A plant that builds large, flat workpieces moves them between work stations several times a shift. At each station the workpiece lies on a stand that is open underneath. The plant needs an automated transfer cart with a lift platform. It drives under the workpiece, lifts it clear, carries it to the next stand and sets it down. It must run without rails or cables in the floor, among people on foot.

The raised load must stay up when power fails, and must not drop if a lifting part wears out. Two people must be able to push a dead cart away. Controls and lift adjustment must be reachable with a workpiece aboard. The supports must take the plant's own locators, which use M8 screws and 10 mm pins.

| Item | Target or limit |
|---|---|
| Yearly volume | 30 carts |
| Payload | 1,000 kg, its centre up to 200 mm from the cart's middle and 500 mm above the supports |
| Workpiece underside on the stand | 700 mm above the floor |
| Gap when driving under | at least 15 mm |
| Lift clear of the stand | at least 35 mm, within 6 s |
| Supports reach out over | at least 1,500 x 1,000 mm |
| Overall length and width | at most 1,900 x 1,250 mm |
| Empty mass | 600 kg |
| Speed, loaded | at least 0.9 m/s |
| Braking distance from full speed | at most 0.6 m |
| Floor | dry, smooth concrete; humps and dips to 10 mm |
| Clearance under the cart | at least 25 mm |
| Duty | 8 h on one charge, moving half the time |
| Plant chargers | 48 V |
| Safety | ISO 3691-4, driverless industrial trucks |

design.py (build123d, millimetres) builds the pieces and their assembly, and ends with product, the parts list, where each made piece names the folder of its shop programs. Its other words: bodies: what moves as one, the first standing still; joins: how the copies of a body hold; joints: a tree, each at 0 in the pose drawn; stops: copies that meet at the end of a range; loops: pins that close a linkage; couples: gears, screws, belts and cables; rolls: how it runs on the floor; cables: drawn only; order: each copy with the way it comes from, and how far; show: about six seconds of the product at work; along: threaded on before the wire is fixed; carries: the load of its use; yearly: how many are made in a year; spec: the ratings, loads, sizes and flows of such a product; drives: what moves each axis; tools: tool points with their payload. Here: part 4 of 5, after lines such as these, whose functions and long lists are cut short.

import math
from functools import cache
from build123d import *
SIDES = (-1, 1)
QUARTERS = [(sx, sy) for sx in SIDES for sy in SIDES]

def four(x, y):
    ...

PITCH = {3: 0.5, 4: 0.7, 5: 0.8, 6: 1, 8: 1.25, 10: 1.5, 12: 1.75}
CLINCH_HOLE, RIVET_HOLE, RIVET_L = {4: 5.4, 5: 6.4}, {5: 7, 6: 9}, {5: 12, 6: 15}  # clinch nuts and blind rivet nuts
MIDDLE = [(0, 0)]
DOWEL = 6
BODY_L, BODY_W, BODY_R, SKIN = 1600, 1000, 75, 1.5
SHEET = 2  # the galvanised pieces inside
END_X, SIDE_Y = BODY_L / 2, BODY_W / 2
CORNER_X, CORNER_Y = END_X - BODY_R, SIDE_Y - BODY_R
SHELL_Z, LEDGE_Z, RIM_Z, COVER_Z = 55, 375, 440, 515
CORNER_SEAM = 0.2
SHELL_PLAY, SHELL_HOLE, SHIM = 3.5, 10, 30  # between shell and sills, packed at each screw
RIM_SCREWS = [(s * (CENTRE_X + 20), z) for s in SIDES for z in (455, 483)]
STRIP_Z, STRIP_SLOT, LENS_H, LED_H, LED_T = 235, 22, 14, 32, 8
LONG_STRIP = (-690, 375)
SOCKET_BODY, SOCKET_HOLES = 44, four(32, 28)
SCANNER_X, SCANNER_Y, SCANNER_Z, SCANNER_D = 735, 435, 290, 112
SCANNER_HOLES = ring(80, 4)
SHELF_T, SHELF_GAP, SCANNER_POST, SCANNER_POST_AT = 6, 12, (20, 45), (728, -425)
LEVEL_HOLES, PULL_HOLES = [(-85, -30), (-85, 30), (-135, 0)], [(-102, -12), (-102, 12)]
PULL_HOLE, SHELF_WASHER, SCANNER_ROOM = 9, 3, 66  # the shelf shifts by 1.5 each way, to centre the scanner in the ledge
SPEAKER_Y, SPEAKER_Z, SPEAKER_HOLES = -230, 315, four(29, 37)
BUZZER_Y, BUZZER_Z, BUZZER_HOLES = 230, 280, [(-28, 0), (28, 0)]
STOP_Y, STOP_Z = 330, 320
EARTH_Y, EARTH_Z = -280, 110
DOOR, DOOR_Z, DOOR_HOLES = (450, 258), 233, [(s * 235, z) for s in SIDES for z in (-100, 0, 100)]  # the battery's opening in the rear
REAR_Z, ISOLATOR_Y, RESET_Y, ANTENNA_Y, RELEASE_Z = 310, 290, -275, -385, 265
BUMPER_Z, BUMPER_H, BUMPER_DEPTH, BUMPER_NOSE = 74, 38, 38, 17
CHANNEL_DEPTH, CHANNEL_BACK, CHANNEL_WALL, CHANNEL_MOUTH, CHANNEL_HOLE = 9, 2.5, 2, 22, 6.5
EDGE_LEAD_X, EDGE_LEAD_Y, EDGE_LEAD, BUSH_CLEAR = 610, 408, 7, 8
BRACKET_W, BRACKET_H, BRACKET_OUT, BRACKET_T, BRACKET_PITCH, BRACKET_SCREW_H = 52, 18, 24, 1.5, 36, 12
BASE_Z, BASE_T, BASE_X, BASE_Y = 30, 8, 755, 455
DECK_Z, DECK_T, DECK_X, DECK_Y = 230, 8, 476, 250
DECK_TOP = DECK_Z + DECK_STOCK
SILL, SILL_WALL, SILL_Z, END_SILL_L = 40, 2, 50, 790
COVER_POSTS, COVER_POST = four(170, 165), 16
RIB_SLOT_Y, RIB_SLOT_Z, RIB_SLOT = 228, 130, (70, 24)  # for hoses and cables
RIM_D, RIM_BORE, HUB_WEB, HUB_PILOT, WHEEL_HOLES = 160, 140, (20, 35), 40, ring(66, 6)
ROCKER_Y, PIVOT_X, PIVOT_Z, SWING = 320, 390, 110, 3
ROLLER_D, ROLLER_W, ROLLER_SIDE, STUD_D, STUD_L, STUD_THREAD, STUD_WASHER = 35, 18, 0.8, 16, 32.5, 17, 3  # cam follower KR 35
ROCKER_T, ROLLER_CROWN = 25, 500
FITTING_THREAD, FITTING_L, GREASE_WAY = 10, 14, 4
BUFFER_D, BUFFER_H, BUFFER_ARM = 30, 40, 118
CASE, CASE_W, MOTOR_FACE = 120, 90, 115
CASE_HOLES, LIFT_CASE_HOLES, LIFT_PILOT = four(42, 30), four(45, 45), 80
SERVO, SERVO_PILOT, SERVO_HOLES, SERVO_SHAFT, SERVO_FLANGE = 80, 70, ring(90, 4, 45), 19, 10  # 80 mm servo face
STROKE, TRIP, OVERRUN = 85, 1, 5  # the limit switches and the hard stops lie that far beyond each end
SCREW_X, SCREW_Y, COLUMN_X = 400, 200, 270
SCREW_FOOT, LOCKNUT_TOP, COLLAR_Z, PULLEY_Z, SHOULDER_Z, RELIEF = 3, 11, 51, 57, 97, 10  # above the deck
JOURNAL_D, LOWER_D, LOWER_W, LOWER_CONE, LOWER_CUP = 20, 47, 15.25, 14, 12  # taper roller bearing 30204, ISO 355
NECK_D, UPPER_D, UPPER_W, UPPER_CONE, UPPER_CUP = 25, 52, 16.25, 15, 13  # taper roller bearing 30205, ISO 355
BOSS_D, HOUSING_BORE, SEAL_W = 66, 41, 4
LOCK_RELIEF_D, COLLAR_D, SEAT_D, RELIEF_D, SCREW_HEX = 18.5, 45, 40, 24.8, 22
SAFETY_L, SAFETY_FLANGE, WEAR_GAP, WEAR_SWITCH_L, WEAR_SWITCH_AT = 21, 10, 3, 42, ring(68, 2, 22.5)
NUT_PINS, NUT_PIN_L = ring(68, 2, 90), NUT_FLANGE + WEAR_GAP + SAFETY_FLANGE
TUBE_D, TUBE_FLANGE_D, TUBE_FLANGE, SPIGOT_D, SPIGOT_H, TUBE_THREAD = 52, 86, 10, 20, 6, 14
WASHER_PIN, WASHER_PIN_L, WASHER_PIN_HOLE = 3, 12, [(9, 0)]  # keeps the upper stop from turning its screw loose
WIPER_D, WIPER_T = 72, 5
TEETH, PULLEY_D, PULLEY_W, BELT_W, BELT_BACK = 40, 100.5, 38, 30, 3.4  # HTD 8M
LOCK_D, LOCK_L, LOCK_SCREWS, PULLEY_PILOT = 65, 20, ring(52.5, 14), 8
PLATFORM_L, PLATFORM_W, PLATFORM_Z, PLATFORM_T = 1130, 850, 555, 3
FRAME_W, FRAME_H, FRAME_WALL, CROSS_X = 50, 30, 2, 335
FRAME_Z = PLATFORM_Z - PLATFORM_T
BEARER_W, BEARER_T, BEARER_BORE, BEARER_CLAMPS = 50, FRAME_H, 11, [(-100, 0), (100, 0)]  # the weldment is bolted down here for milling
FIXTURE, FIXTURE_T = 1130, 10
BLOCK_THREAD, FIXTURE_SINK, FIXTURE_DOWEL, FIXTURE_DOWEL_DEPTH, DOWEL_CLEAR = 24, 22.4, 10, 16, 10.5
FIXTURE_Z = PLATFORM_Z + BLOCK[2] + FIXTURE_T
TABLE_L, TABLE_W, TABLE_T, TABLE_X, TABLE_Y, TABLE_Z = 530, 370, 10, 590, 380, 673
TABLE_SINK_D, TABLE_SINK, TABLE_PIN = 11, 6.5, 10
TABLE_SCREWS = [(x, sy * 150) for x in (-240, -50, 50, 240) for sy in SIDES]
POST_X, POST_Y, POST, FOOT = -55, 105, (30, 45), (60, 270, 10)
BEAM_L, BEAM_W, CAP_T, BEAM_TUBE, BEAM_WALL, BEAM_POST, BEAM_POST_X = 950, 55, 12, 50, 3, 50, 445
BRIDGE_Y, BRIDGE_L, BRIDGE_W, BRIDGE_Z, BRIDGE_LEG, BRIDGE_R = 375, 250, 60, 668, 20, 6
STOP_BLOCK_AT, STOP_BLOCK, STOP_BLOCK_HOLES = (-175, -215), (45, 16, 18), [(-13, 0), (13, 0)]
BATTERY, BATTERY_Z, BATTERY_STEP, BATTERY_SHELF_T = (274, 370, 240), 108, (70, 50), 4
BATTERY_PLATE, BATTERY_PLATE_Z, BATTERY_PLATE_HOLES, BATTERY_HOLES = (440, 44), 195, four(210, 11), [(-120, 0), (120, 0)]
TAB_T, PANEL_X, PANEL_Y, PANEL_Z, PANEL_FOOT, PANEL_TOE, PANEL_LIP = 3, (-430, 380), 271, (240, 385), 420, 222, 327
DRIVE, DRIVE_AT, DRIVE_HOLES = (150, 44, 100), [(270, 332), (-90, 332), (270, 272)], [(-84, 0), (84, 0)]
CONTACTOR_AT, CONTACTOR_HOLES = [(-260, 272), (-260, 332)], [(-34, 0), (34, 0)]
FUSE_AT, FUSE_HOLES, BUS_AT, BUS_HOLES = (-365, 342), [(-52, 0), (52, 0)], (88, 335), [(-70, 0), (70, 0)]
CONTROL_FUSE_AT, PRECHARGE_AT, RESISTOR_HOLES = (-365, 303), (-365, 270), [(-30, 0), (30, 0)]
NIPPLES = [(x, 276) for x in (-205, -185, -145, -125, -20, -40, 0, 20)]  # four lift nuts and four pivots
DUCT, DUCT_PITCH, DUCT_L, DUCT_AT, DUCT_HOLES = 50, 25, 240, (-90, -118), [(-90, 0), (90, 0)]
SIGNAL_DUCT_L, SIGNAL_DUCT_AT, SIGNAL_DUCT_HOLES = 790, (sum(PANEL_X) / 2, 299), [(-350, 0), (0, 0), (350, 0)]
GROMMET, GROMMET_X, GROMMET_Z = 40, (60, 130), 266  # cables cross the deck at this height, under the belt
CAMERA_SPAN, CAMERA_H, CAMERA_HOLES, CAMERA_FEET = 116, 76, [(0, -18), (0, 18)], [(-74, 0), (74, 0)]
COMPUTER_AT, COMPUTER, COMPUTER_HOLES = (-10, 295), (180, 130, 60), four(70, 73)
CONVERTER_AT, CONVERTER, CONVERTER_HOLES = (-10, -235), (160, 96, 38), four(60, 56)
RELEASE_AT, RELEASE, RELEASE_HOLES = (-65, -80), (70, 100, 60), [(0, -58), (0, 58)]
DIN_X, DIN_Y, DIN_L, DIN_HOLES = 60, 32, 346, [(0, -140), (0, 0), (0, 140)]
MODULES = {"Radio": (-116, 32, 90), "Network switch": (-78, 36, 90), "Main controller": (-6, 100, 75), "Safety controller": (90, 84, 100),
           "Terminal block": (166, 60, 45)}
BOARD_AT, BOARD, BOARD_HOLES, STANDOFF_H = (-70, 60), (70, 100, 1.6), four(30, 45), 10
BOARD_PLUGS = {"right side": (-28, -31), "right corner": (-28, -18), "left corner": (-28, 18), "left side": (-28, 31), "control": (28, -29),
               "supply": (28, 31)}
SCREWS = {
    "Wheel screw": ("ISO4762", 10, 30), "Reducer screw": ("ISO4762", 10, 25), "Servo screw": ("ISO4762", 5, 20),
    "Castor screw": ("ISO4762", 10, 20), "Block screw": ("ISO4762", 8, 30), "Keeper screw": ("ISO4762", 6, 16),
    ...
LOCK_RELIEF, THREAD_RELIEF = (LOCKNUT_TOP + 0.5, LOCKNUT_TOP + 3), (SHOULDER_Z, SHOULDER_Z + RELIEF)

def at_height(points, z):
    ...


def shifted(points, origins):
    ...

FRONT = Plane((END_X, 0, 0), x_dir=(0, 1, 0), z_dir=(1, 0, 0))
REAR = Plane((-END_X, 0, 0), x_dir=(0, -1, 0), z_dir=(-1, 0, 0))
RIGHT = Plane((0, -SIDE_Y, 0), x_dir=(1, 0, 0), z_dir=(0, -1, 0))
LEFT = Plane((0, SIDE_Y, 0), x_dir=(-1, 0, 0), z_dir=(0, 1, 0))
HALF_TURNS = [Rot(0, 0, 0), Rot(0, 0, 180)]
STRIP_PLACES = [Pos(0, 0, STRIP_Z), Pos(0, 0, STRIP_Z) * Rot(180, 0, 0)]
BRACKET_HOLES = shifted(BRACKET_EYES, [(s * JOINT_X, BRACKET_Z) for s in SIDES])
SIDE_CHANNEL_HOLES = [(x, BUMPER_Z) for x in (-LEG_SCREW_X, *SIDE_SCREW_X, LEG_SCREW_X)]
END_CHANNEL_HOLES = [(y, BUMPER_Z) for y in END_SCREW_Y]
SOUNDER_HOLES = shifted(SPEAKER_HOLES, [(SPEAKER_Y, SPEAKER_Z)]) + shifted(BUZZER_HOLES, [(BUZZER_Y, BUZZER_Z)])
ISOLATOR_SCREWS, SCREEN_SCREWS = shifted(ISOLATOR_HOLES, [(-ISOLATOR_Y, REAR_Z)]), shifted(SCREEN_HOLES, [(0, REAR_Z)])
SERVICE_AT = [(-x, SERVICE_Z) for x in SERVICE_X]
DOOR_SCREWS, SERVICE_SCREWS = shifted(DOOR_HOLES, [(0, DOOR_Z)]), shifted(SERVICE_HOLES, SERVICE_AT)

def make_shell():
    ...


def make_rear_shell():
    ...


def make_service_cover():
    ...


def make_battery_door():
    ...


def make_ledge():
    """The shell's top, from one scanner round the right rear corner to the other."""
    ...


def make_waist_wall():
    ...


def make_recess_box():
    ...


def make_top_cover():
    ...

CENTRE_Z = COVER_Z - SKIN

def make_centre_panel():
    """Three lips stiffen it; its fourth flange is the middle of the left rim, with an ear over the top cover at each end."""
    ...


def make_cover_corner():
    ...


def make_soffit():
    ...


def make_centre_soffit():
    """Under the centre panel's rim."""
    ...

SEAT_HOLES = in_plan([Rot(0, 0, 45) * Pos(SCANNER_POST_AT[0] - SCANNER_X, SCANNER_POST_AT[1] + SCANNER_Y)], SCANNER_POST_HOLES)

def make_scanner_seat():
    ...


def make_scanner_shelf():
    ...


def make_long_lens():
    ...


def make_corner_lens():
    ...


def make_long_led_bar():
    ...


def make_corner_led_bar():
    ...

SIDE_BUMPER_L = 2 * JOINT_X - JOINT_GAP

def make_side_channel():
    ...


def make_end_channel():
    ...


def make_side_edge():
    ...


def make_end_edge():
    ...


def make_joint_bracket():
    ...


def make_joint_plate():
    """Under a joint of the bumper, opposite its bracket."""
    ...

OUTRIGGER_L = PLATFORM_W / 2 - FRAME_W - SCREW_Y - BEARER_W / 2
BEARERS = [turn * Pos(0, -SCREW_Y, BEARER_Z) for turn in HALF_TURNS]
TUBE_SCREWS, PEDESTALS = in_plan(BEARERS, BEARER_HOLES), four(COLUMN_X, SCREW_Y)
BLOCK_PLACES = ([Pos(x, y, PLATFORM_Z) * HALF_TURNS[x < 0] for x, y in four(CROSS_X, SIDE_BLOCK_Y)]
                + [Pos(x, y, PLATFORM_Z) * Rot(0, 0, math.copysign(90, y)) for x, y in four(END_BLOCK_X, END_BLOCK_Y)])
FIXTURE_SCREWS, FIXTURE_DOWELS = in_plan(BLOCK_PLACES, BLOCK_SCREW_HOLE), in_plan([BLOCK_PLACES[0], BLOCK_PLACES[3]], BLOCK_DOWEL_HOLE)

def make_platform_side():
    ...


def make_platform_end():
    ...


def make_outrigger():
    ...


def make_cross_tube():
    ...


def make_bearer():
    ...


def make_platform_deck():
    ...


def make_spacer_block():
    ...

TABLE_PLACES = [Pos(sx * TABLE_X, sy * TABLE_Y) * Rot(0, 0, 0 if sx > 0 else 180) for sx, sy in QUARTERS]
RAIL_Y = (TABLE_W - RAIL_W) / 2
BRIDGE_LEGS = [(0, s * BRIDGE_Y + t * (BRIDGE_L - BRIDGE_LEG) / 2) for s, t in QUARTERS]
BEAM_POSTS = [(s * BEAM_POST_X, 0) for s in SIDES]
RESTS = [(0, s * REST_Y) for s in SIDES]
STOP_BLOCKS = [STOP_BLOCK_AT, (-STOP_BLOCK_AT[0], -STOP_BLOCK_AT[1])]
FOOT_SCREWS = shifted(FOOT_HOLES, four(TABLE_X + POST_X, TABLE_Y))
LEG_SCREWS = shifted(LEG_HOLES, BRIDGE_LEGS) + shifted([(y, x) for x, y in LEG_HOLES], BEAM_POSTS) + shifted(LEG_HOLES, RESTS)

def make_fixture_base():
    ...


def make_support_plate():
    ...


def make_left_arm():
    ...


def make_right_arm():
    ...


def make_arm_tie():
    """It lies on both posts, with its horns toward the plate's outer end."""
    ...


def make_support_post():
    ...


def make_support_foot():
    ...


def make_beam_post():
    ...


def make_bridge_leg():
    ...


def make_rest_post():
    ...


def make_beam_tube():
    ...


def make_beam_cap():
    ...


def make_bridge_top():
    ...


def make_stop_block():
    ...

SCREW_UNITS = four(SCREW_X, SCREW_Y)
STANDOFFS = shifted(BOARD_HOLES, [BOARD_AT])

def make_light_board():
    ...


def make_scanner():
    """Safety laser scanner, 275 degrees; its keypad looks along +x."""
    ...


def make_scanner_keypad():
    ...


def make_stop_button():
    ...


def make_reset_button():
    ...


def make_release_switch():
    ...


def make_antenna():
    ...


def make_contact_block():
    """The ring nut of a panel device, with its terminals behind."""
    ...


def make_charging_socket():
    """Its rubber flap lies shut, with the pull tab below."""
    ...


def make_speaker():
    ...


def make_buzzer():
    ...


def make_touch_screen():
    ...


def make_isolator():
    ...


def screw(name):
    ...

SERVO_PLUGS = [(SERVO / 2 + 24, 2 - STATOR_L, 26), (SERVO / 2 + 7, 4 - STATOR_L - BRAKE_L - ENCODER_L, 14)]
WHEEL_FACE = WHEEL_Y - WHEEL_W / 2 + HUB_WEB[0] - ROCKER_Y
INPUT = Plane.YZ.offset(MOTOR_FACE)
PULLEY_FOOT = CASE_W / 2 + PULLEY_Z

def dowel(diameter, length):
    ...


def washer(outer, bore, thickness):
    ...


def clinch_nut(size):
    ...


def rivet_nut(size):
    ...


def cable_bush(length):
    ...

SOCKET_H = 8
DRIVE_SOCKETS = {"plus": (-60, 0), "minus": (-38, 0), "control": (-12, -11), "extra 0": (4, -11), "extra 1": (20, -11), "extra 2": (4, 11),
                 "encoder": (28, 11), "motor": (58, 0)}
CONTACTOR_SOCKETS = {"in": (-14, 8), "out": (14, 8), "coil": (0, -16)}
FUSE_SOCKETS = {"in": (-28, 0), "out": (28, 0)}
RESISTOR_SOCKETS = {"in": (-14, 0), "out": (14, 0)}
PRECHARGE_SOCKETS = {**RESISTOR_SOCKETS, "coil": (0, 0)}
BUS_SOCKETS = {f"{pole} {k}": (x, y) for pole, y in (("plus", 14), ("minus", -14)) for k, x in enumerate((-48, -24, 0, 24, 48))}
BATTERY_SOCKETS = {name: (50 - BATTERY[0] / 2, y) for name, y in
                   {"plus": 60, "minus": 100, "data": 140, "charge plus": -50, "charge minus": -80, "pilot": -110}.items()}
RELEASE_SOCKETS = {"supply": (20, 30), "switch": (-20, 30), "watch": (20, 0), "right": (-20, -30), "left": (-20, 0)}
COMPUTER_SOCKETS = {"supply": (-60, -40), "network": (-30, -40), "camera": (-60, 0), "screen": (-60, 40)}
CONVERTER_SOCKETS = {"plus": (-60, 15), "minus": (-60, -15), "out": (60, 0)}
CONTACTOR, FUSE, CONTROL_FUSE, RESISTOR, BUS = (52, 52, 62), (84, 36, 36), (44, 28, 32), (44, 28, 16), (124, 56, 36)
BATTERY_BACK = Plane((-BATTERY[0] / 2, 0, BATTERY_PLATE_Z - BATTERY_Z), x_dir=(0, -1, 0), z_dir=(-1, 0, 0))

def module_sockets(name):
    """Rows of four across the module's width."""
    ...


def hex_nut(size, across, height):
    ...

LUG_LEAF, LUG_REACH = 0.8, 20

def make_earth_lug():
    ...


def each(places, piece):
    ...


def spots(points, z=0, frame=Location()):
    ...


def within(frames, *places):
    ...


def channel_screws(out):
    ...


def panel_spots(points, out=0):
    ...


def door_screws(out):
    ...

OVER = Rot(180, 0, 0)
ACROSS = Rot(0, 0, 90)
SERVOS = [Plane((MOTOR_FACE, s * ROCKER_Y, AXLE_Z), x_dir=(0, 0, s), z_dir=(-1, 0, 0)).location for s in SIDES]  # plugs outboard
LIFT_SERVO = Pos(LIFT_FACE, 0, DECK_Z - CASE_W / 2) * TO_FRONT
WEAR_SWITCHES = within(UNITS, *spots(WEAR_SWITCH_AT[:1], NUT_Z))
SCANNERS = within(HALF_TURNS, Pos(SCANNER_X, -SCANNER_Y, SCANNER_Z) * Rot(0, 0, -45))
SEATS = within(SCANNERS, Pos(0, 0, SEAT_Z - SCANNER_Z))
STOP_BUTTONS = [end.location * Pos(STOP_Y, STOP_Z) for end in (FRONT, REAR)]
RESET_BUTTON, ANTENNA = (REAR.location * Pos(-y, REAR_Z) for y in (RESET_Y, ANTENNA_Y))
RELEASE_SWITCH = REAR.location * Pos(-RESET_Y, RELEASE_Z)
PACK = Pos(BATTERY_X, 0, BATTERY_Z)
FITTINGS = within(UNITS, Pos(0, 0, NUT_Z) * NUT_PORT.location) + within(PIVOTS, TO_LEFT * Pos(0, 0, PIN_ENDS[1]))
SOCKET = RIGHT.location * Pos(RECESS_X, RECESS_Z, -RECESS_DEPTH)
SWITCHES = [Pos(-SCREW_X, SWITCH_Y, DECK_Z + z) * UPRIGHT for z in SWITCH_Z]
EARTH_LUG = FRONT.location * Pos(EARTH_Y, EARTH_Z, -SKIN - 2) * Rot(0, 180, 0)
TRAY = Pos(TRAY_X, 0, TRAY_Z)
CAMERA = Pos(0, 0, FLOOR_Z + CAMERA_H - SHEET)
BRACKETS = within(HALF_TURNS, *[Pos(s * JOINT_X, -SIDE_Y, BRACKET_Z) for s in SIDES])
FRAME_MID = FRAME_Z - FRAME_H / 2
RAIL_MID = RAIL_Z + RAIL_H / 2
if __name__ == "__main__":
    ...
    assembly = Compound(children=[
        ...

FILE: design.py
        *each(spots(STANDOFFS, -SHEET, TRAY), washer(4.2, 3, STANDOFF_H)),  # Standoff
        TRAY * Pos(*BOARD_AT, STANDOFF_H - SHEET) * make_light_board(),  # Light board-1
        *each(spots(STANDOFFS, STANDOFF_H - SHEET + BOARD[2], TRAY), screw("Board screw")),  # Board screw

        make_shell(),  # Shell-1
        make_rear_shell(),  # Rear shell-1
        REAR.location * Pos(0, DOOR_Z) * make_battery_door(),  # Battery door-1
        *each(spots(SERVICE_AT, 0, LEFT.location), make_service_cover()),  # Service cover
        *each(within(door_screws(-SKIN), OVER), clinch_nut(4)),  # Door nut
        *each(door_screws(SKIN), screw("Door screw")),  # Door screw
        *each(within(within(HALF_TURNS, *spots(BRACKET_HOLES, -SKIN, RIGHT.location)), OVER), clinch_nut(4)),  # Bracket nut
        *each(within(spots(ISOLATOR_SCREWS, -SKIN, REAR.location) + spots(SCREEN_SCREWS, 0, REAR.location), OVER), clinch_nut(4)),  # Panel nut
        FRONT.location * Pos(EARTH_Y, EARTH_Z, -SKIN) * OVER * clinch_nut(5),  # Earth nut-1
        *each(within(HALF_TURNS, Pos(0, 0, LEDGE_Z)), make_ledge()),  # Ledge
        *each(within(HALF_TURNS, Pos(0, 0, LEDGE_Z)), make_waist_wall()),  # Waist wall
        SOCKET * Pos(0, 0, -SKIN) * OVER * make_recess_box(),  # Recess box-1
        SOCKET * make_charging_socket(),  # Charging socket-1
        *each(within(spots(SOCKET_HOLES, -SKIN, SOCKET), OVER), screw("Socket screw")),  # Socket screw
        *each(STRIP_PLACES, make_long_led_bar()),  # Long LED bar
        *each(STRIP_PLACES, make_corner_led_bar()),  # Corner LED bar
        *each(STRIP_PLACES, make_long_lens()),  # Long lens
        *each(STRIP_PLACES, make_corner_lens()),  # Corner lens
        *each(SEATS, make_scanner_seat()),  # Scanner seat
        *each(within(SEATS, *spots(SEAT_HOLES)), screw("Seat screw")),  # Seat screw
        *each(SCANNERS, make_scanner_shelf()),  # Scanner shelf
        *each(within(SEATS, *spots(LEVEL_HOLES, SCREWS["Level screw"][2])), screw("Level screw")),  # Level screw
        *each(within(SCANNERS, *spots(LEVEL_HOLES)), hex_nut(6, 10, 5.2)),  # Shelf nut
        *each(within(SCANNERS, *spots(PULL_HOLES)), washer(17, 6.4, SHELF_WASHER)),  # Shelf washer
        *each(within(SCANNERS, *spots(PULL_HOLES, SHELF_WASHER)), screw("Shelf screw")),  # Shelf screw
        *each(SCANNERS, make_scanner()),  # Scanner
        *each(SCANNERS, make_scanner_keypad()),  # Scanner keypad
        *each(within(SCANNERS, *within(spots(SCANNER_HOLES, -SHELF_T), OVER)), screw("Scanner screw")),  # Scanner screw
        *each(STOP_BUTTONS, make_stop_button()),  # Stop button
        RESET_BUTTON * make_reset_button(),  # Reset button-1
        RELEASE_SWITCH * make_release_switch(),  # Release switch-1
        *each(within([*STOP_BUTTONS, RESET_BUTTON, RELEASE_SWITCH], Pos(0, 0, -SKIN)), make_contact_block()),  # Contact block
        ANTENNA * make_antenna(),  # Antenna-1
        ANTENNA * Pos(0, 0, -SKIN - 6) * washer(30, 22, 6),  # Antenna nut-1
        FRONT.location * Pos(SPEAKER_Y, SPEAKER_Z, -SKIN) * make_speaker(),  # Speaker-1
        FRONT.location * Pos(BUZZER_Y, BUZZER_Z, -SKIN) * make_buzzer(),  # Buzzer-1
        *each(spots(SOUNDER_HOLES, 0, FRONT.location), screw("Sounder screw")),  # Sounder screw
        FRONT.location * Pos(EARTH_Y, EARTH_Z) * screw("Earth screw"),  # Earth screw-1
        EARTH_LUG * make_earth_lug(),  # Earth lug-1
        EARTH_LUG * Pos(0, 0, LUG_LEAF) * hex_nut(5, 8, 4.7),  # Lug nut-1
        REAR.location * Pos(0, REAR_Z, SKIN) * make_touch_screen(),  # Touch screen-1
        REAR.location * Pos(-ISOLATOR_Y, REAR_Z) * make_isolator(),  # Isolator-1
        *each(spots(ISOLATOR_SCREWS, 5, REAR.location) + spots(SCREEN_SCREWS, 5 + SKIN, REAR.location), screw("Panel screw")),  # Panel screw
        *each(within(HALF_TURNS, Pos(0, 0, BUMPER_Z)), make_side_channel()),  # Side channel
        *each(within(HALF_TURNS, Pos(0, 0, BUMPER_Z)), make_end_channel()),  # End channel
        *each(channel_screws(CHANNEL_BACK), screw("Channel screw")),  # Channel screw
        *each(within(HALF_TURNS, RIGHT.location * Pos(EDGE_LEAD_X, BUMPER_Z, CHANNEL_BACK)), cable_bush(SILL + SHELL_PLAY + SKIN + 4)),  # Side cable bush
        *each(within(HALF_TURNS, FRONT.location * Pos(-EDGE_LEAD_Y, BUMPER_Z, CHANNEL_BACK)), cable_bush(6)),  # End cable bush
        *each(within(HALF_TURNS, Pos(0, 0, BUMPER_Z)), make_side_edge()),  # Side edge
        *each(within(HALF_TURNS, Pos(0, 0, BUMPER_Z)), make_end_edge()),  # End edge
        *each(within(BRACKETS, Pos(0, 0, -BUMPER_H)), make_joint_plate()),  # Joint plate
        *each(BRACKETS, make_joint_bracket()),  # Joint bracket
        *each(within(HALF_TURNS, *spots(BRACKET_HOLES, BRACKET_T, RIGHT.location)), screw("Bracket screw")),  # Bracket screw
        Pos(0, 0, COVER_Z) * make_top_cover(),  # Top cover-1
        *each([Pos(sx * CORNER_X, sy * CORNER_Y, RIM_Z + SKIN + CORNER_SEAM) * Rot(0, 0, math.degrees(math.atan2(sy, sx)) - 45) for sx, sy in QUARTERS], make_cover_corner()),  # Cover corner
        Pos(0, 0, RIM_Z) * make_soffit(),  # Soffit-1
        *each(within(spots(RIM_SCREWS, -SKIN, LEFT.location), OVER), clinch_nut(5)),  # Cover nut
        Pos(0, 0, CENTRE_Z) * make_centre_panel(),  # Centre panel-1
        Pos(0, 0, RIM_Z) * make_centre_soffit(),  # Centre soffit-1
        *each(spots(SCREW_UNITS, CENTRE_Z - SKIN - WIPER_T), washer(WIPER_D, TUBE_D, WIPER_T)),  # Tube wiper
        *each(spots(COVER_POSTS, CENTRE_Z) + spots(RIM_SCREWS, SKIN, LEFT.location), screw("Cover screw")),  # Cover screw

        *each(within(HALF_TURNS, Pos(0, -PLATFORM_W / 2, FRAME_MID)), make_platform_side()),  # Platform side
        *each(within(HALF_TURNS, Pos(PLATFORM_L / 2, 0, FRAME_MID) * ACROSS), make_platform_end()),  # Platform end
        *each(BEARERS, make_bearer()),  # Bearer
        *each(within(spots(four(CROSS_X, SCREW_Y + (BEARER_W + OUTRIGGER_L) / 2), FRAME_MID), ACROSS), make_outrigger()),  # Outrigger
        *each([Pos(s * CROSS_X, 0, FRAME_MID) * ACROSS for s in SIDES], make_cross_tube()),  # Cross tube
        Pos(0, 0, PLATFORM_Z) * make_platform_deck(),  # Platform deck-1
        *each(BLOCK_PLACES, make_spacer_block()),  # Spacer block
        *each(spots(TUBE_SCREWS, FRAME_Z - BEARER_BORE), screw("Tube screw")),  # Tube screw
        *each(spots(PEDESTALS, FRAME_Z - BEARER_BORE), screw("Column screw")),  # Column screw
        *each(spots(FIXTURE_DOWELS, FIXTURE_Z - FIXTURE_T - 15), dowel(FIXTURE_DOWEL, 24)),  # Fixture dowel
        Pos(0, 0, FIXTURE_Z) * make_fixture_base(),  # Fixture base-1
        *each(spots(FIXTURE_SCREWS, FIXTURE_Z), screw("Fixture screw")),  # Fixture screw
        *each(within(TABLE_PLACES, Pos(POST_X, 0, FIXTURE_Z)), make_support_foot()),  # Support foot
        *each(within(TABLE_PLACES, *[Pos(POST_X, s * POST_Y, FIXTURE_Z + FOOT[2]) for s in SIDES]), make_support_post()),  # Support post
        *each(within(TABLE_PLACES, Pos(POST_X, 0, RAIL_MID)), make_arm_tie()),  # Arm tie
        *each(within(TABLE_PLACES, Pos(0, RAIL_Y, RAIL_MID)), make_left_arm()),  # Left arm
        *each(within(TABLE_PLACES, Pos(0, -RAIL_Y, RAIL_MID)), make_right_arm()),  # Right arm
        *each(within(TABLE_PLACES, *spots(TABLE_SCREWS, TABLE_Z - TABLE_T)), rivet_nut(6)),  # Arm nut
        *each(within(spots(FOOT_SCREWS, FIXTURE_Z - FIXTURE_T), OVER), screw("Foot screw")),  # Foot screw
        *each(within(TABLE_PLACES, Pos(0, 0, TABLE_Z)), make_support_plate()),  # Support plate
        *each(within(TABLE_PLACES, *spots(TABLE_SCREWS, TABLE_Z - TABLE_SINK)), screw("Table screw")),  # Table screw
        *each(within(spots(BEAM_POSTS, FIXTURE_Z), ACROSS), make_beam_post()),  # Beam post
        Pos(0, 0, TABLE_Z - CAP_T - BEAM_TUBE / 2) * make_beam_tube(),  # Beam tube-1
        Pos(0, 0, TABLE_Z) * make_beam_cap(),  # Beam cap-1
        *each(spots(BRIDGE_LEGS, FIXTURE_Z), make_bridge_leg()),  # Bridge leg
        *each([Pos(0, s * BRIDGE_Y, BRIDGE_Z) * ACROSS for s in SIDES], make_bridge_top()),  # Bridge top
        *each(spots(RESTS, FIXTURE_Z), make_rest_post()),  # Rest post
        *each(within(spots(LEG_SCREWS, FIXTURE_Z - FIXTURE_T), OVER), screw("Leg screw")),  # Leg screw
        *each(spots(STOP_BLOCKS, FIXTURE_Z), make_stop_block()),  # Stop block
        *each(spots(shifted(STOP_BLOCK_HOLES, STOP_BLOCKS), FIXTURE_Z + STOP_BLOCK[2]), screw("Stop block screw")),  # Stop block screw
    ])


# Cables and grease hoses. None lies over the belt, so that it lifts off with the wiring in place, and beyond the centre panel all
# stay under the top cover's rim

ABOVE, BELOW, AHEAD, BEHIND, LEFTWARD, RIGHTWARD = (0, 0, 1), (0, 0, -1), (1, 0, 0), (-1, 0, 0), (0, 1, 0), (0, -1, 0)
SIDE_NAMES = ("right", "left")
BEND = 3.5  # diameters
MOTOR_CABLE, BATTERY_CORE, CHARGE_CORE, DRIVE_CORE, HOSE = 14, 10, 8, 7, 4  # 4 G 4 + 2 x 1 mm2; single cores of 25, 16 and 10 mm2


def lead(point, way, body="chassis"):
    return body, Vector(point), Vector(way)


def outlet(place, body="chassis"):
    return lead(place.position, Plane(place).z_dir, body)


def port(place, socket, height):
    return outlet(place * Pos(*socket, height + SOCKET_H))


def over(socket, level):
    """The point in front of a socket at that x, y or z."""
    _, point, way = socket
    return point + way * (level - point.dot(way))


def cable(d, colour, start, end, *via, riding=1):
    """From one socket to another by way of points, or over at one level; its first corners ride with the first socket."""
    via = [over(start, via[0])] if isinstance(via[0], (int, float)) else [Vector(p) for p in via]
    line = [start[1]]
    for point in (over(start, via[0].dot(start[2])), *via, over(end, via[-1].dot(end[2])), end[1]):
        line += [point] * ((point - line[-1]).length > 0.5)
    turns = list(zip(line, line[1:], line[2:]))
    wanted = [0, *[BEND * d * math.tan(math.radians((b - a).get_angle(c - b) / 2)) for a, b, c in turns], 0]
    room = [min(1, 0.98 * (b - a).length / (u + v)) if u + v else 1 for a, b, u, v in zip(line, line[1:], wanted, wanted[1:])]
    through = [[start[0], line[0], start[2]]]
    for k, (a, b, c) in enumerate(turns):
        before, after, reach = (b - a).normalized(), (c - b).normalized(), max(wanted[k + 1] * min(room[k:k + 2]), 2)
        body = start[0] if k < riding else "chassis"
        through += [[body, b - before * reach, before], [body, b + after * reach, after]]
    through.append([end[0], line[-1], -end[2]])
    return {"d": d, "finish": f"{colour} plastic",
            "through": [[body, [round(v, 1) for v in point], [round(v, 3) for v in way]] for body, point, way in through]}


def battery(name):
    return port(PACK, BATTERY_SOCKETS[name], BATTERY[2] - BATTERY_STEP[1])


def drive(k, name):
    return port(panel_spots(DRIVE_AT)[k], DRIVE_SOCKETS[name], DRIVE[2])


def contactor(k, name):
    return port(panel_spots(CONTACTOR_AT)[k], CONTACTOR_SOCKETS[name], CONTACTOR[2])


def fuse(name):
    return port(*panel_spots([FUSE_AT]), FUSE_SOCKETS[name], FUSE[2])


def control_fuse(name):
    return port(*panel_spots([CONTROL_FUSE_AT]), RESISTOR_SOCKETS[name], CONTROL_FUSE[2])


def precharge(name):
    return port(*panel_spots([PRECHARGE_AT]), PRECHARGE_SOCKETS[name], RESISTOR[2])


def bus(name):
    return port(*panel_spots([BUS_AT]), BUS_SOCKETS[name], BUS[2])


def computer(name):
    return port(TRAY * Pos(*COMPUTER_AT), COMPUTER_SOCKETS[name], COMPUTER[2])


def converter(name):
    return port(TRAY * Pos(*CONVERTER_AT), CONVERTER_SOCKETS[name], CONVERTER[2])


def release(name):
    return port(TRAY * Pos(*RELEASE_AT), RELEASE_SOCKETS[name], RELEASE[2])


def module(name, k):
    return port(TRAY * Pos(DIN_X, MODULES[name][0]), module_sockets(name)[k], MODULES[name][2])


def board(name):
    return port(TRAY * Pos(*BOARD_AT), BOARD_PLUGS[name], STANDOFF_H - SHEET + BOARD[2] - SOCKET_H)


def plug(place, k, body="chassis"):
    return outlet(place * Pos(0, *SERVO_PLUGS[k][:2]) * OVER, body)


def scanner_plug(k, s):
    return outlet(SCANNERS[k] * Pos(-SCANNER_D / 2 - 7, 10 * s, 25) * Rot(0, -90, 0))


def behind(place, depth=SKIN + 40):
    return outlet(place * Pos(0, 0, -depth) * OVER)


def ahead(socket, distance, z):
    """That far out of a socket, and up to that height."""
    point = socket[1] + socket[2] * distance
    return [point, (point.X, point.Y, z)]


def lane(n):
    """Its y and z in the signal duct."""
    return SIGNAL_DUCT_AT[1] + 8 * (n % 5 - 2), PANEL_Z[1] + 12 + 8 * (n // 5)


def to_tray(n):
    y, z = lane(n)
    return [(PANEL_X[1], y, z), (DECK_X, y, 344 + 4 * n)]


def from_rear(n, d, colour, start, end, *via):
    """Up behind the battery or beside it, and into the duct's end."""
    (y, z), high, (x0, y0, _) = lane(n), 396 + 4 * n, via[-1]
    return cable(d, colour, start, end, *via, (x0, y0, high), (-520, y, high), (PANEL_X[0], y, z), *to_tray(n))


def from_panel(n, d, colour, start, end, level):
    """Up in front of the panel, and into the duct by the nearest slot."""
    (y, z), x = lane(n), DUCT_PITCH * round(start[1].X / DUCT_PITCH)
    return cable(d, colour, start, end, (x, level, z), (x, y, z), *to_tray(n))


def rear_device(n, colour, socket, end, x, d=4):
    return from_rear(n, d, colour, socket, end, over(socket, x))


def right_motor_cable(n, name, d, colour, turn, x, level):
    """In a loop that rolls with the rocker's swing, outside the beam, and across the deck by two grommets."""
    start = plug(SERVOS[0], n, "right rocker")
    y = start[1].Y
    return cable(d, colour, start, drive(0, name), over(start, turn), *at_height([(turn, y), (x, y), (x, level)], GROMMET_Z))


def left_motor_cable(n, name, d, colour, turn, *via):
    """In a loop toward the shell, which opens as the rocker sinks to its buffer."""
    start = plug(SERVOS[1], n, "left rocker")
    return cable(d, colour, start, drive(2, name), over(start, turn), *via)


def lift_motor_cable(n, name, d, colour, x, level):
    return cable(d, colour, plug(LIFT_SERVO, n), drive(1, name), *at_height([(x, 120), (x, level)], GROMMET_Z))


def limit_cable(k, y, x, z, level):
    start = behind(SWITCHES[k], 26)
    return cable(4, "grey", start, drive(1, f"extra {k}"), *at_height([(-SCREW_X, y), (x, y), (x, level)], z))


def charge_cable(name, d, colour, step):
    """Through the deck's duct, under the belt at both ends, and up in front of the battery."""
    end, x, y = battery(name), GROMMET_X[0], DUCT_AT[1]
    way = [(400, -415), (x, -415), (x, y), (-250, y), (-380, end[1].Y), (-467, end[1].Y)]
    return cable(d, colour, behind(SOCKET * Pos(-8, step), 30), end, *at_height(way, GROMMET_Z + step), (*way[-1], 385))


def nipple(k):
    return behind(panel_spots(NIPPLES)[k], FITTING_L)


def nut_hose(k):
    """Its loop closes as the nut rises; from there it is tied down the guide's pedestal."""
    start, (sx, sy), x = outlet(FITTINGS[k] * Pos(0, 0, FITTING_L), "platform"), QUARTERS[k], NIPPLES[k][0]
    low, high, z = start[1].Z, start[1].Z + STROKE + 45, 296 + 6 * k
    return cable(HOSE, "white", start, nipple(k), (sx * 325, sy * 100, low), (sx * 325, sy * 100, high), (sx * 300, sy * 180, high),
                 (sx * 300, sy * 180, z), (sx * 240, sy * 120, z), (x, 120, z), (x, 220, NIPPLES[k][1]), riding=2)


def wear_cable(k):
    """Beside its nut's hose, then under the belt to the lift drive; the four share one plug."""
    start, (sx, sy) = outlet(WEAR_SWITCHES[k] * Pos(0, 0, WEAR_SWITCH_L), "platform"), QUARTERS[k]
    end = port(panel_spots(DRIVE_AT)[1] * Pos(3 * k - 4.5, 0), DRIVE_SOCKETS["extra 2"], DRIVE[2])
    low, x, y, z, level = start[1].Z + 12, GROMMET_X[1] - 6 + 4 * k, 132 + 4 * k, 324 + 4 * k, end[1].Y + 12
    high = low + STROKE + OVERRUN + 7
    loop = [(sx * 333, sy * 108, low), (sx * 333, sy * 108, high), (sx * 308, sy * 186, high), (sx * 308, sy * 186, z), (sx * 250, sy * 110, z)]
    return cable(3, "grey", start, end, *loop, (x, y, z), (x, 215, GROMMET_Z + 12), (x, level, GROMMET_Z + 12), (x, level, z - 22),
                 (end[1].X, level, z - 22 - 8), riding=2)


def pivot_hose(k, *via):
    x, z = NIPPLES[k][0], DECK_TOP + HOSE / 2 + 1
    way = [(*p, z)[:3] for p in (*via, (x, via[-1][1]), (x, 160))]
    return cable(HOSE, "white", outlet(FITTINGS[k] * Pos(0, 0, FITTING_L)), nipple(k), *way, (x, 215, NIPPLES[k][1]))


def light_cables(s, name):
    side, corner = (LONG_STRIP[1], s * (SIDE_Y - LED_IN), STRIP_Z), (END_X - LED_IN, s * 288, STRIP_Z)
    return [cable(4, "blue", lead(side, (0, -s, 0)), board(f"{name} side"),
                  *at_height([(side[0], s * 474), (500, s * 380), (500, s * 60 + BOARD_AT[1])], 310)),
            cable(4, "blue", lead(corner, BEHIND), board(f"{name} corner"), (752, corner[1], 345), (600, s * 200, 345))]


LED_IN = SKIN + LED_T
MAIN, SAFETY, NETWORK, TERMINALS = "Main controller", "Safety controller", "Network switch", "Terminal block"
ISOLATOR_IN, ISOLATOR_OUT = (behind(REAR.location * Pos(-ISOLATOR_Y, REAR_Z + z), 36) for z in (12, -12))
WHEEL_DRIVES = (0, 2)

CABLES = [
    # 48 V
    cable(BATTERY_CORE, "red", battery("plus"), fuse("in"), over(battery("plus"), 385), (-495, 60, 385), (-495, 355, 365)),
    cable(BATTERY_CORE, "red", fuse("out"), ISOLATOR_IN, (-520, 385, 330), (-570, ISOLATOR_Y, REAR_Z + 12)),
    cable(BATTERY_CORE, "red", ISOLATOR_OUT, contactor(0, "in"), over(ISOLATOR_OUT, -570), (-520, 400, 264)),
    cable(BATTERY_CORE, "red", contactor(0, "out"), contactor(1, "in"), 385),
    cable(BATTERY_CORE, "red", contactor(1, "out"), bus("plus 0"), 474),
    cable(BATTERY_CORE, "black", battery("minus"), bus("minus 0"), over(battery("minus"), 385), (-530, 100, 385), (-530, 425, 362), (-60, 425, 362)),
    cable(DRIVE_CORE, "red", contactor(0, "in"), control_fuse("in"), 368),
    cable(4, "red", control_fuse("out"), precharge("in"), 330),
    cable(4, "red", precharge("out"), contactor(1, "out"), 357),
    *[cable(DRIVE_CORE, "red", bus(f"plus {n}"), drive(k, "plus"), level) for k, n, level in ((0, 3, 422), (1, 1, 484), (2, 2, 470))],
    *[cable(DRIVE_CORE, "black", bus(f"minus {n}"), drive(k, "minus"), level) for k, n, level in ((0, 3, 432), (1, 1, 440), (2, 2, 482))],
    from_panel(11, 4, "red", control_fuse("out"), converter("plus"), 345),
    from_panel(14, 4, "black", bus("minus 4"), converter("minus"), 345),
    charge_cable("charge plus", CHARGE_CORE, "red", -9),
    charge_cable("charge minus", CHARGE_CORE, "black", 9),
    charge_cable("pilot", 4, "grey", 0),
    # Motors, brakes and encoders
    right_motor_cable(0, "motor", MOTOR_CABLE, "orange", 275, GROMMET_X[1] - 6, 450),
    right_motor_cable(1, "encoder", 6, "green", 303, GROMMET_X[1] + 9, 412),
    left_motor_cable(0, "motor", MOTOR_CABLE, "orange", 280, (328, 445, 170)),
    left_motor_cable(1, "encoder", 6, "green", 303, (303, 367, 170), (298, 450, 215)),
    lift_motor_cable(0, "motor", MOTOR_CABLE, "orange", GROMMET_X[0] + 6, 456),
    lift_motor_cable(1, "encoder", 6, "green", GROMMET_X[0] - 9, 420),
    limit_cable(0, 100, GROMMET_X[0], GROMMET_Z + 13, 410),
    limit_cable(1, 108, GROMMET_X[0] - 7, GROMMET_Z + 9, 400),
    *[wear_cable(k) for k in range(4)],
    # Signals from the rear
    from_rear(0, 5, "grey", battery("data"), module(MAIN, 0), over(battery("data"), 360)),
    rear_device(1, "grey", behind(REAR.location * Pos(0, REAR_Z, SKIN), 30), computer("screen"), -705, 5),
    rear_device(2, "yellow", behind(STOP_BUTTONS[1]), module(SAFETY, 5), -705),
    rear_device(3, "yellow", behind(RESET_BUTTON), module(SAFETY, 6), -705),
    rear_device(4, "yellow", behind(RELEASE_SWITCH), release("switch"), -690),
    rear_device(5, "black", behind(ANTENNA, 14), module("Radio", 0), -705),
    from_rear(6, 6, "yellow", scanner_plug(1, -1), module(SAFETY, 7), *ahead(scanner_plug(1, -1), 25, 360)),
    from_rear(7, 5, "green", scanner_plug(1, 1), module(NETWORK, 4), *ahead(scanner_plug(1, 1), 25, 360)),
    from_rear(8, 4, "yellow", lead((-END_X - 6, EDGE_LEAD_Y, BUMPER_Z), AHEAD), module(SAFETY, 8), (-775, EDGE_LEAD_Y, 250), (-690, 250, 250)),
    from_rear(9, 4, "yellow", lead((-EDGE_LEAD_X, SIDE_Y + 6, BUMPER_Z), RIGHTWARD), module(SAFETY, 9), (-EDGE_LEAD_X, 441, 250), (-590, 370, 250)),
    # Signals from the power panel and the camera
    from_panel(10, 4, "grey", precharge("coil"), module(MAIN, 3), 337),
    *[from_panel(12 + k, 4, "yellow", contactor(k, "coil"), module(SAFETY, 3 + k), level) for k, level in enumerate((356, 364))],
    *[from_panel(n, 6, "violet", drive(k, "control"), module(SAFETY, k), level) for k, n, level in ((0, 16, 400), (1, 15, 400), (2, 20, 408))],
    *[from_panel(17 + 4 * s, 5, "green", drive(k, "extra 0"), module(SAFETY, 16 + s), 398 + 8 * s) for s, k in enumerate(WHEEL_DRIVES)],
    *[from_panel(18 + 4 * s, 4, "blue", drive(k, "extra 1"), release(SIDE_NAMES[s]), 395 + 8 * s) for s, k in enumerate(WHEEL_DRIVES)],
    cable(5, "green", outlet(CAMERA * Pos(0, 0, 10)), computer("camera"), *at_height([(85, 100), (85, RIB_SLOT_Y), (440, RIB_SLOT_Y)], 150), (440, 270, 200),
          (440, 270, 330)),
    # Signals from the front, lights and the shell's earth
    cable(6, "yellow", scanner_plug(0, -1), module(SAFETY, 10), *ahead(scanner_plug(0, -1), 25, 400)),
    cable(5, "green", scanner_plug(0, 1), module(NETWORK, 6), *ahead(scanner_plug(0, 1), 25, 380)),

    cable(4, "yellow", behind(STOP_BUTTONS[0]), module(SAFETY, 11), (708, STOP_Y, 360)),
    cable(4, "yellow", lead((END_X + 6, -EDGE_LEAD_Y, BUMPER_Z), BEHIND), module(SAFETY, 12), (775, -EDGE_LEAD_Y, 252), (706, -300, 252), (706, -300, 410)),
    cable(4, "yellow", lead((EDGE_LEAD_X, -SIDE_Y - 6, BUMPER_Z), LEFTWARD), module(SAFETY, 13), (EDGE_LEAD_X, -441, 250), (600, -330, 250), (600, -330, 420)),
    cable(4, "grey", behind(FRONT.location * Pos(SPEAKER_Y, SPEAKER_Z), SKIN + 34), module(MAIN, 12), (714, SPEAKER_Y, 375)),
    cable(4, "grey", behind(FRONT.location * Pos(BUZZER_Y, BUZZER_Z), SKIN + 24), module(MAIN, 17), (714, BUZZER_Y, 380)),
    *light_cables(-1, "right"), *light_cables(1, "left"),
    cable(3, "green", lead((EARTH_LUG * Pos(0, LUG_REACH, 2.4)).position, ABOVE), module(TERMINALS, 8), (772, -240, 205), (772, 150, 205),
          (772, 150, 300)),
    # 24 V and data on the control tray
    cable(6, "blue", converter("out"), module(TERMINALS, 4), 392),
    cable(4, "blue", module(TERMINALS, 0), board("supply"), 305),
    cable(4, "blue", module(TERMINALS, 2), computer("supply"), 325),
    cable(4, "blue", module(TERMINALS, 1), module(MAIN, 5), 352),
    cable(4, "blue", module(TERMINALS, 3), module(SAFETY, 14), 358),
    cable(4, "blue", module(TERMINALS, 5), release("supply"), 340),
    cable(4, "blue", module(TERMINALS, 6), module(NETWORK, 5), 366),
    cable(4, "blue", module(TERMINALS, 7), module("Radio", 5), 372),
    cable(4, "yellow", release("watch"), module(SAFETY, 18), 354),
    cable(4, "grey", module(MAIN, 4), board("control"), 335),
    cable(5, "green", module(NETWORK, 0), computer("network"), 384),
    cable(5, "green", module(NETWORK, 1), module(MAIN, 9), 348),
    cable(5, "green", module(NETWORK, 2), module(SAFETY, 15), 362),
    cable(5, "green", module(NETWORK, 3), module("Radio", 2), 348),
    # Grease, from the nipples on the power panel
    *[nut_hose(k) for k in range(4)],
    *[pivot_hose(4 + k, (-PIVOT_X, s * 425), (-335, s * 425), (-335, 126 + 8 * s)) for k, s in enumerate(SIDES)],
    *[pivot_hose(6 + k, *at_height([(PIVOT_X, s * RIB_SLOT_Y), (225, s * RIB_SLOT_Y), (225, 68 + 8 * s), (NIPPLES[6 + k][0], 68 + 8 * s)], PIVOT_Z))
      for k, s in enumerate(SIDES)],
]


# Pieces

ORANGE, BLACK, GREY = "#ff7a00 paint", "black paint", "dark grey paint"
S235, S355, DC01, C45 = "mild steel S235", "structural steel S355", "steel DC01", "steel C45"


def made(material, finish, *names, **more):
    return {name: {"folder": name.lower().replace(" ", "_"), "material": material, "finish": finish, **more} for name in names}


def bought(what, finish, grams, material="steel", **more):
    return {"bought": what, "finish": finish, "grams": grams, "material": material, **more}


def threads(d, points, start, end, pitch=None, male=False, frame=Location()):
    return [{"male": male, "d": d, "pitch": pitch or PITCH[d], "from": list((frame * Pos(x, y, start)).position),
             "to": list((frame * Pos(x, y, end)).position)} for x, y in points]


def servo(name, what):
    return {f"{name} stator": bought(what, "black paint", 2300), f"{name} rotor": bought(what, "steel", 900),
            f"{name} brake": bought(what, "dark grey paint", 650), f"{name} encoder": bought(what, "black plastic", 150)}


PANEL_NECK = threads(22, MIDDLE, 0, -14, 1, male=True)
CASE_THREADS = [thread for s in SIDES for thread in threads(10, CASE_HOLES, CASE / 2, CASE / 2 - 20, frame=Rot(90 * s, 0, 0))]
SERVO_THREADS = threads(5, SERVO_HOLES, 0, -14, frame=INPUT.location)
DRIVE_REDUCER = "right-angle planetary reducer 30:1, 250 N m, flange output on taper roller bearings, lip seal"
LIFT_REDUCER = "right-angle planetary reducer 20:1, 200 N m, keyed shaft on taper roller bearings, lip seal"
CASTOR = "heavy-duty twin-wheel swivel castor 100 x 40, polyurethane on cast iron, 800 kg"
FOLLOWER = f"cam follower KR 35, crowned R {ROLLER_CROWN}, sealed and greased, 14 kN static"
LOWER_BEARING, UPPER_BEARING = "taper roller bearing 30204, greased", "taper roller bearing 30205, greased"
IDLER = "belt idler 72 x 36 on two sealed ball bearings"
SCANNER = "safety laser scanner 24 V 7 W, 275 degrees, switched fields, scan data by Ethernet"
PIECES = {
    **made(S355, GREY, "Base plate", "Web", "Rear bulkhead", "Front bulkhead", "End plate", "Rear plate", "Battery shelf", "Pivot rib",
           "Sill lug", "Lift deck", "Rocker arm", "Beam arm", "Pivot hub", "Castor pad", "Reducer pad", "Guide pedestal"),
    **made("wear steel 450 HB", "steel", "Roller track"),
    **made(S235, GREY, "Side sill", "End sill", "Cover post", "Scanner post", "Tray lug"),
    **made(S355, "zinc steel", "Pivot block", "Motor plate", "Idler slide", "Jack block"),
    **made(S235, "zinc steel", "Keeper", "Switch bracket", "Battery plate", "Cable plate", "Power panel", "Scanner seat", "Scanner shelf"),
    **made("galvanised steel DX51D", "zinc steel", "Wheel guard", "Camera bracket", "Control tray"),
    **made(C45, "blackened steel", "Wheel hub", "Screw housing", "Nut tube", "Stop washer", "Idler spacer"),
    "Pulley washer": {"folder": "stop_washer", "material": C45, "finish": "blackened steel"},
    **made(C45, "steel", "Lift screw", threads=threads(JOURNAL_D, MIDDLE, SCREW_FOOT, LOCK_RELIEF[0], 1, male=True)),
    **made("hardened shaft steel", "steel", "Pivot pin"),
    **made("hardened shaft steel", "chrome", "Guide column"),
    **made("phosphor bronze", "bronze", "Pivot bush", "Lift nut", "Safety nut"),
    **made(DC01, ORANGE, "Shell", "Rear shell", "Battery door", "Service cover", "Ledge", "Waist wall", "Recess box", "Top cover", "Cover corner", "Soffit",
           "Centre panel", "Centre soffit"),
    **made(DC01, BLACK, "Joint bracket"),
    **made("aluminium 6063-T6", BLACK, "Side channel", "End channel"),
    **made("acrylic", "#1414e6 plastic", "Long lens", "Corner lens"),
    **made(S355, BLACK, "Platform side", "Platform end", "Bearer", "Outrigger", "Cross tube", "Platform deck", "Spacer block", "Fixture base",
           "Support foot", "Support post", "Arm tie", "Left arm", "Right arm", "Beam post", "Beam tube", "Beam cap"),
    **made(S235, BLACK, "Bridge leg", "Bridge top"),
    **made("aluminium 6061-T6", BLACK, "Support plate", "Rest post", "Stop block", "Joint plate"),
    **made("FR4", "green plastic", "Light board"),
    **{name: {"bought": f"{standard} M{size}x{length}"} for name, (standard, size, length) in SCREWS.items()},
    **{name: {"bought": "{} M{}x{}".format(*SCREWS[name]), "finish": finish} for finish, names in
       ((ORANGE, ("Sounder screw", "Door screw", "Cover screw")), ("blackened steel", ("Table screw", "Fixture screw", "Earth screw")))
       for name in names},
    **{name: bought("spring pin ISO 8752 6 x 16", "blackened steel", 2, "spring steel") for name in ("Block dowel", "Housing dowel")},
    "Nut pin": bought(f"spring pin ISO 8752 {DOWEL} x {NUT_PIN_L}", "blackened steel", 5, "spring steel"),
    "Washer pin": bought(f"spring pin ISO 8752 {WASHER_PIN} x {WASHER_PIN_L}", "blackened steel", 0.4, "spring steel"),
    "Fixture dowel": {"bought": "ISO2338 10x24"},
    "Shim": bought(f"slotted packing shim {SHIM} x {SHIM} x {SHELL_PLAY}, from a set of 0.5 to 6 mm", "black plastic", 3, "PA6"),
    "Slide washer": {"bought": "ISO7089 M8"}, "Jack block washer": {"bought": "ISO7089 M6"},
    "Follower washer": {"bought": "ISO7089 M16"}, "Follower nut": {"bought": "ISO4035 M16x1.5"},
    "Tray washer": bought("heavy washer DIN 7349 M5", "zinc steel", 2.4),
    "Shelf washer": bought("heavy washer DIN 7349 M6", "zinc steel", 5),
    **{name: {"bought": "CLINCH M4"} for name in ("Bracket nut", "Panel nut", "Door nut", "Tray nut")},
    **{name: {"bought": "CLINCH M5"} for name in ("Earth nut", "Cover nut")},
    **{name: bought(f"blind rivet nut M{size}, flush head", "zinc steel", size - 3, threads=threads(size, MIDDLE, 0, -RIVET_L[size]))
       for name, size in (("Sill nut", 5), ("Arm nut", 6))},
    "Side cable bush": bought("cable bush 7 x 5 x 49", "black plastic", 1, "PA6"),
    "End cable bush": bought("cable bush 7 x 5 x 6", "black plastic", 0.2, "PA6"),
    "Standoff": {"bought": f"STANDOFF M3x{STANDOFF_H}"}, "Switch nut": {"bought": "ISO4035 M12x1"},
    "Wear switch nut": {"bought": "ISO4035 M8x1"},
    "Jack nut": {"bought": "ISO4032 M8"}, "Shelf nut": {"bought": "ISO4032 M6"},
    "Lug nut": {"bought": "ISO4032 M5"}, "Earth lug": bought("ring terminal M5, 2.5 mm2", "nickel", 1, "copper"),
    **servo("Drive", "brushless servo motor 48 V 1 kW, 3.2 N m, 3000 rpm, with spring brake and safety-rated sin/cos encoder"),
    **servo("Lift", "brushless servo motor 48 V 1.1 kW, 3.5 N m, 3000 rpm, with spring brake and absolute encoder"),
    "Drive reducer": bought(DRIVE_REDUCER, "aluminium", 6200, threads=SERVO_THREADS + CASE_THREADS),
    "Drive output": bought(DRIVE_REDUCER, "steel", 2300, threads=threads(10, WHEEL_HOLES, WHEEL_FACE, WHEEL_FACE - 19)),
    "Drive input": bought(DRIVE_REDUCER, "steel", 600),
    "Lift reducer": bought(LIFT_REDUCER, "aluminium", 5800, threads=SERVO_THREADS + threads(8, LIFT_CASE_HOLES, CASE_W / 2, CASE_W / 2 - 20)),
    "Lift output": bought(LIFT_REDUCER, "steel", 2000, threads=threads(10, MIDDLE, PULLEY_FOOT + PULLEY_W - 1, PULLEY_FOOT + PULLEY_W - 23)),
    "Lift input": bought(LIFT_REDUCER, "steel", 600),
    "Tyre": bought("press-on tyre 200 x 60 - 160, polyurethane 93 Shore A on a steel band", "black rubber", 1700, "polyurethane"),
    "Castor plate": bought(CASTOR, "zinc steel", 1500), "Castor fork": bought(CASTOR, "zinc steel", 1450),
    "Castor wheels": bought(CASTOR, "black plastic", 2000),
    "Follower stud": bought(FOLLOWER, "steel", 105, threads=threads(STUD_D, MIDDLE, STUD_L - STUD_THREAD, STUD_L, 1.5, male=True)),
    "Follower roller": bought(FOLLOWER, "steel", 65),
    "Buffer": bought(f"polyurethane buffer {BUFFER_D} x {BUFFER_H}, 90 Shore A, with M8 stud", "black rubber", 45, "rubber PU",
                     threads=threads(8, MIDDLE, 0, -BASE_T, male=True)),
    "Grease nipple": bought("bulkhead grease nipple DIN 71412 M8 x 1, for 4 mm hose", "zinc steel", 8, threads=threads(8, MIDDLE, 0, -6, 1, male=True)),
    "Hose fitting": bought("straight fitting M8 for 4 mm grease hose", "nickel", 6, "brass", threads=threads(8, MIDDLE, 0, -7, male=True)),
    "Bearing seal": bought(f"lip seal G {COLLAR_D} x {UPPER_D} x {SEAL_W}", "black rubber", 6, "rubber NBR"),
    "Tube wiper": bought(f"felt wiper ring {TUBE_D} x {WIPER_D} x {WIPER_T}, self-adhesive", "dark grey plastic", 4, "felt"),
    "Lower cup": bought(LOWER_BEARING, "steel", 45), "Lower cone": bought(LOWER_BEARING, "steel", 80),
    "Upper cup": bought(UPPER_BEARING, "steel", 55), "Upper cone": bought(UPPER_BEARING, "steel", 100),
    "Locknut": bought("locknut KM4 M20 x 1 with locking insert", "steel", 20, threads=threads(20, MIDDLE, 0, 6, 1)),
    "Screw pulley": bought("timing pulley HTD 40-8M-30, bore 40, recessed 65", "blackened steel", 1400),
    "Drive pulley": bought("timing pulley HTD 40-8M-30, bore 28 with keyway", "blackened steel", 2000),
    "Locking assembly": bought(f"keyless locking assembly {SEAT_D} x {LOCK_D}, a cone clamp for 900 N m", "steel", 330),
    "Idler sleeve": bought(IDLER, "steel", 90), "Idler roller": bought(IDLER, "aluminium", 420),
    "Belt": bought("timing belt HTD 2800-8M-30, high-power grade, 1.7 kN pull", "black rubber", 470, "rubber CR"),
    "Linear bush": bought("linear ball bush LM30LUU, sealed", "steel", 480),
    "Bore circlip": bought("circlip DIN 472 45", "blackened steel", 6, "spring steel", flexible=True),
    "Limit switch": bought("inductive proximity switch M12, flush, range 4 mm, 24 V", "nickel", 30, "brass",
                           threads=threads(12, MIDDLE, 0, -26, 1, male=True)),
    "Wear switch": bought("inductive proximity switch M8, flush, range 2 mm on all metals, normally closed, 24 V", "nickel", 15, "brass",
                          threads=threads(8, MIDDLE, 0, WEAR_SWITCH_L, 1, male=True)),
    "Battery": bought("LiFePO4 battery 48 V 100 Ah with protection, thermistors and a fused, switched charging port", "#2f5f9f paint", 50000,
                      threads=threads(6, BATTERY_HOLES, 0, -13, frame=BATTERY_BACK.location)),
    "Servo drive": bought("servo drive 48 V, 30 A, 90 A peak, CAN, safe torque off, limit inputs, encoder output, brake output with release input",
                          "black paint", 900, "aluminium"),
    "Release unit": bought("brake release unit 24 V 2 A with its own buffer battery of 1.2 Ah", "light grey plastic", 900, "PC-ABS V0"),
    "Contactor": bought("DC contactor 200 A, 24 V coil", "black plastic", 430, "PA6-GF30 V0"),
    "Fuse holder": bought("fuse holder with 125 A 80 V fuse", "light grey plastic", 220, "PA6-GF30 V0"),
    "Control fuse": bought("fuse holder with 15 A 80 V fuse", "light grey plastic", 60, "PA6-GF30 V0"),
    "Precharge unit": bought("precharge relay, 24 V coil, with resistor 47 ohm 50 W", "aluminium", 70, "aluminium"),
    "Bus block": bought("two-pole distribution block 250 A with three 50 A fuses, covered", "light grey plastic", 450, "PA6-GF30 V0"),
    "Grommet": bought("open grommet for a 40 mm hole in 3 mm sheet", "black rubber", 6, "rubber EPDM"),
    "Duct": bought("slotted wiring duct 50 x 50, 240 long", "light grey plastic", 100, "PVC"),
    "Signal duct": bought("slotted wiring duct 50 x 50, 790 long", "light grey plastic", 330, "PVC"),
    "Floor camera": bought("floor code camera 24 V 5 W", "black paint", 200, "aluminium", threads=threads(4, CAMERA_HOLES, 0, -9)),
    "Static strap": bought("conductive earthing strap", "black rubber", 15, "rubber CR"),
    "Navigation computer": bought("fanless industrial computer with gyro 24 V 35 W", "black paint", 1500, "aluminium"),
    "Converter": bought("DC converter 48 V to 24 V 300 W", "aluminium", 800, "aluminium"),
    "DIN rail": bought("mounting rail EN 60715 35 x 7.5", "zinc steel", 110),
    "Radio": bought("wireless client 24 V 5 W, rail clip", "dark grey plastic", 250, "PC-ABS V0"),
    "Network switch": bought("Ethernet switch 24 V 3 W, rail clip", "dark grey plastic", 250, "PC-ABS V0"),
    "Main controller": bought("programmable controller 24 V 10 W, rail clip", "light grey plastic", 450, "PC-ABS V0"),
    "Safety controller": bought("safety controller with speed monitor for two encoders 24 V 10 W, rail clip", "yellow plastic", 550, "PC-ABS V0"),
    "Terminal block": bought("fused terminal block 24 V 16 A, rail clip", "#3060c0 plastic", 150, "PA6 V0"),
    "Charging socket": bought("charging socket 48 V 80 A with rubber flap", "black plastic", 350, "PA6-GF30 V0", threads=threads(4, SOCKET_HOLES, 0, 10)),
    "Long LED bar": bought("flexible LED bar 24 V 12 W, self-adhesive", "black plastic", 330, "PVC"),
    "Corner LED bar": bought("flexible LED bar 24 V 5 W, self-adhesive", "black plastic", 140, "PVC"),
    "Scanner": bought(SCANNER, "black plastic", 1150, "aluminium", threads=threads(4, SCANNER_HOLES, 0, 9)),
    "Scanner keypad": bought(SCANNER, "#ffb070 plastic", 10, "PC"),
    "Stop button": bought("emergency stop mushroom button 22 mm, latching", "red plastic", 45, "PA6", threads=PANEL_NECK),
    "Reset button": bought("push button 22 mm", "blue plastic", 25, "PA6", threads=PANEL_NECK),
    "Release switch": bought("key switch 22 mm", "black plastic", 60, "PA6", threads=PANEL_NECK),
    "Antenna": bought("panel antenna 2.4 and 5 GHz", "black plastic", 60, "ASA", threads=PANEL_NECK),
    "Antenna nut": bought("ring nut M22 x 1", "nickel", 12, "brass", threads=threads(22, MIDDLE, 0, 6, 1)),
    "Contact block": bought("ring nut with two-channel contact block 24 V 3 A", "dark grey plastic", 40, "PA6", threads=threads(22, MIDDLE, 0, -15, 1)),
    "Speaker": bought("voice speaker with amplifier 24 V 10 W", "black plastic", 220, "ABS", threads=threads(3, SPEAKER_HOLES, 0, -6)),
    "Buzzer": bought("warning buzzer 24 V 0.5 W", "black plastic", 30, "ABS", threads=threads(3, BUZZER_HOLES, 0, -6)),
    "Touch screen": bought("touch screen 4.3 inch 24 V 5 W", "black plastic", 300, "PC-ABS"),
    "Isolator": bought("battery isolator switch 48 V 200 A", "red plastic", 250, "PA6-GF30 V0"),
    "Side edge": bought(f"pressure-sensitive safety edge 38 x 30, {SIDE_BUMPER_L} long, 8k2", "black rubber", 900, "rubber EPDM"),
    "End edge": bought("pressure-sensitive safety edge 38 x 30, 1330 long, 8k2", "black rubber", 950, "rubber EPDM"),
}


# Bodies, joints and joins

def copies(name, count, lot=0):
    """The names of that many copies; lot 1 gives the next so many."""
    return [f"{name}-{lot * count + k + 1}" for k in range(count)]


def nth(k, *names):
    return [f"{name}-{k + 1}" for name in names]


def pairs(first, second, how):
    """Each of the longer list with its share of the shorter."""
    first, second = sorted((first, second), key=len, reverse=True)
    return [[a, second[k * len(second) // len(first)], how] for k, a in enumerate(first)]


def along_sills(name, k):
    """The copies on one side and on the end that follows it."""
    lot = copies(name, len(SIDE_CHANNEL_HOLES + END_CHANNEL_HOLES), k)
    return lot[:len(SIDE_CHANNEL_HOLES)], lot[len(SIDE_CHANNEL_HOLES):]


CASTOR_NAMES = ("right rear", "left rear", "right front", "left front")
SWINGS = ("right rocker", "left rocker", "right beam", "left beam")
ARMS = copies("Rocker arm", 2) + copies("Beam arm", 2)
END_PLATES, SHELLS = ["End plate-1", "Rear plate-1"], ["Shell-1", "Rear shell-1"]
DOOR_NUTS, LID_SCREWS = (copies(name, len(DOOR_SCREWS + SERVICE_SCREWS)) for name in ("Door nut", "Door screw"))
PLATFORM_FRAME = [*copies("Platform side", 2), *copies("Platform end", 2), *copies("Bearer", 2), *copies("Outrigger", 4), *copies("Cross tube", 2)]
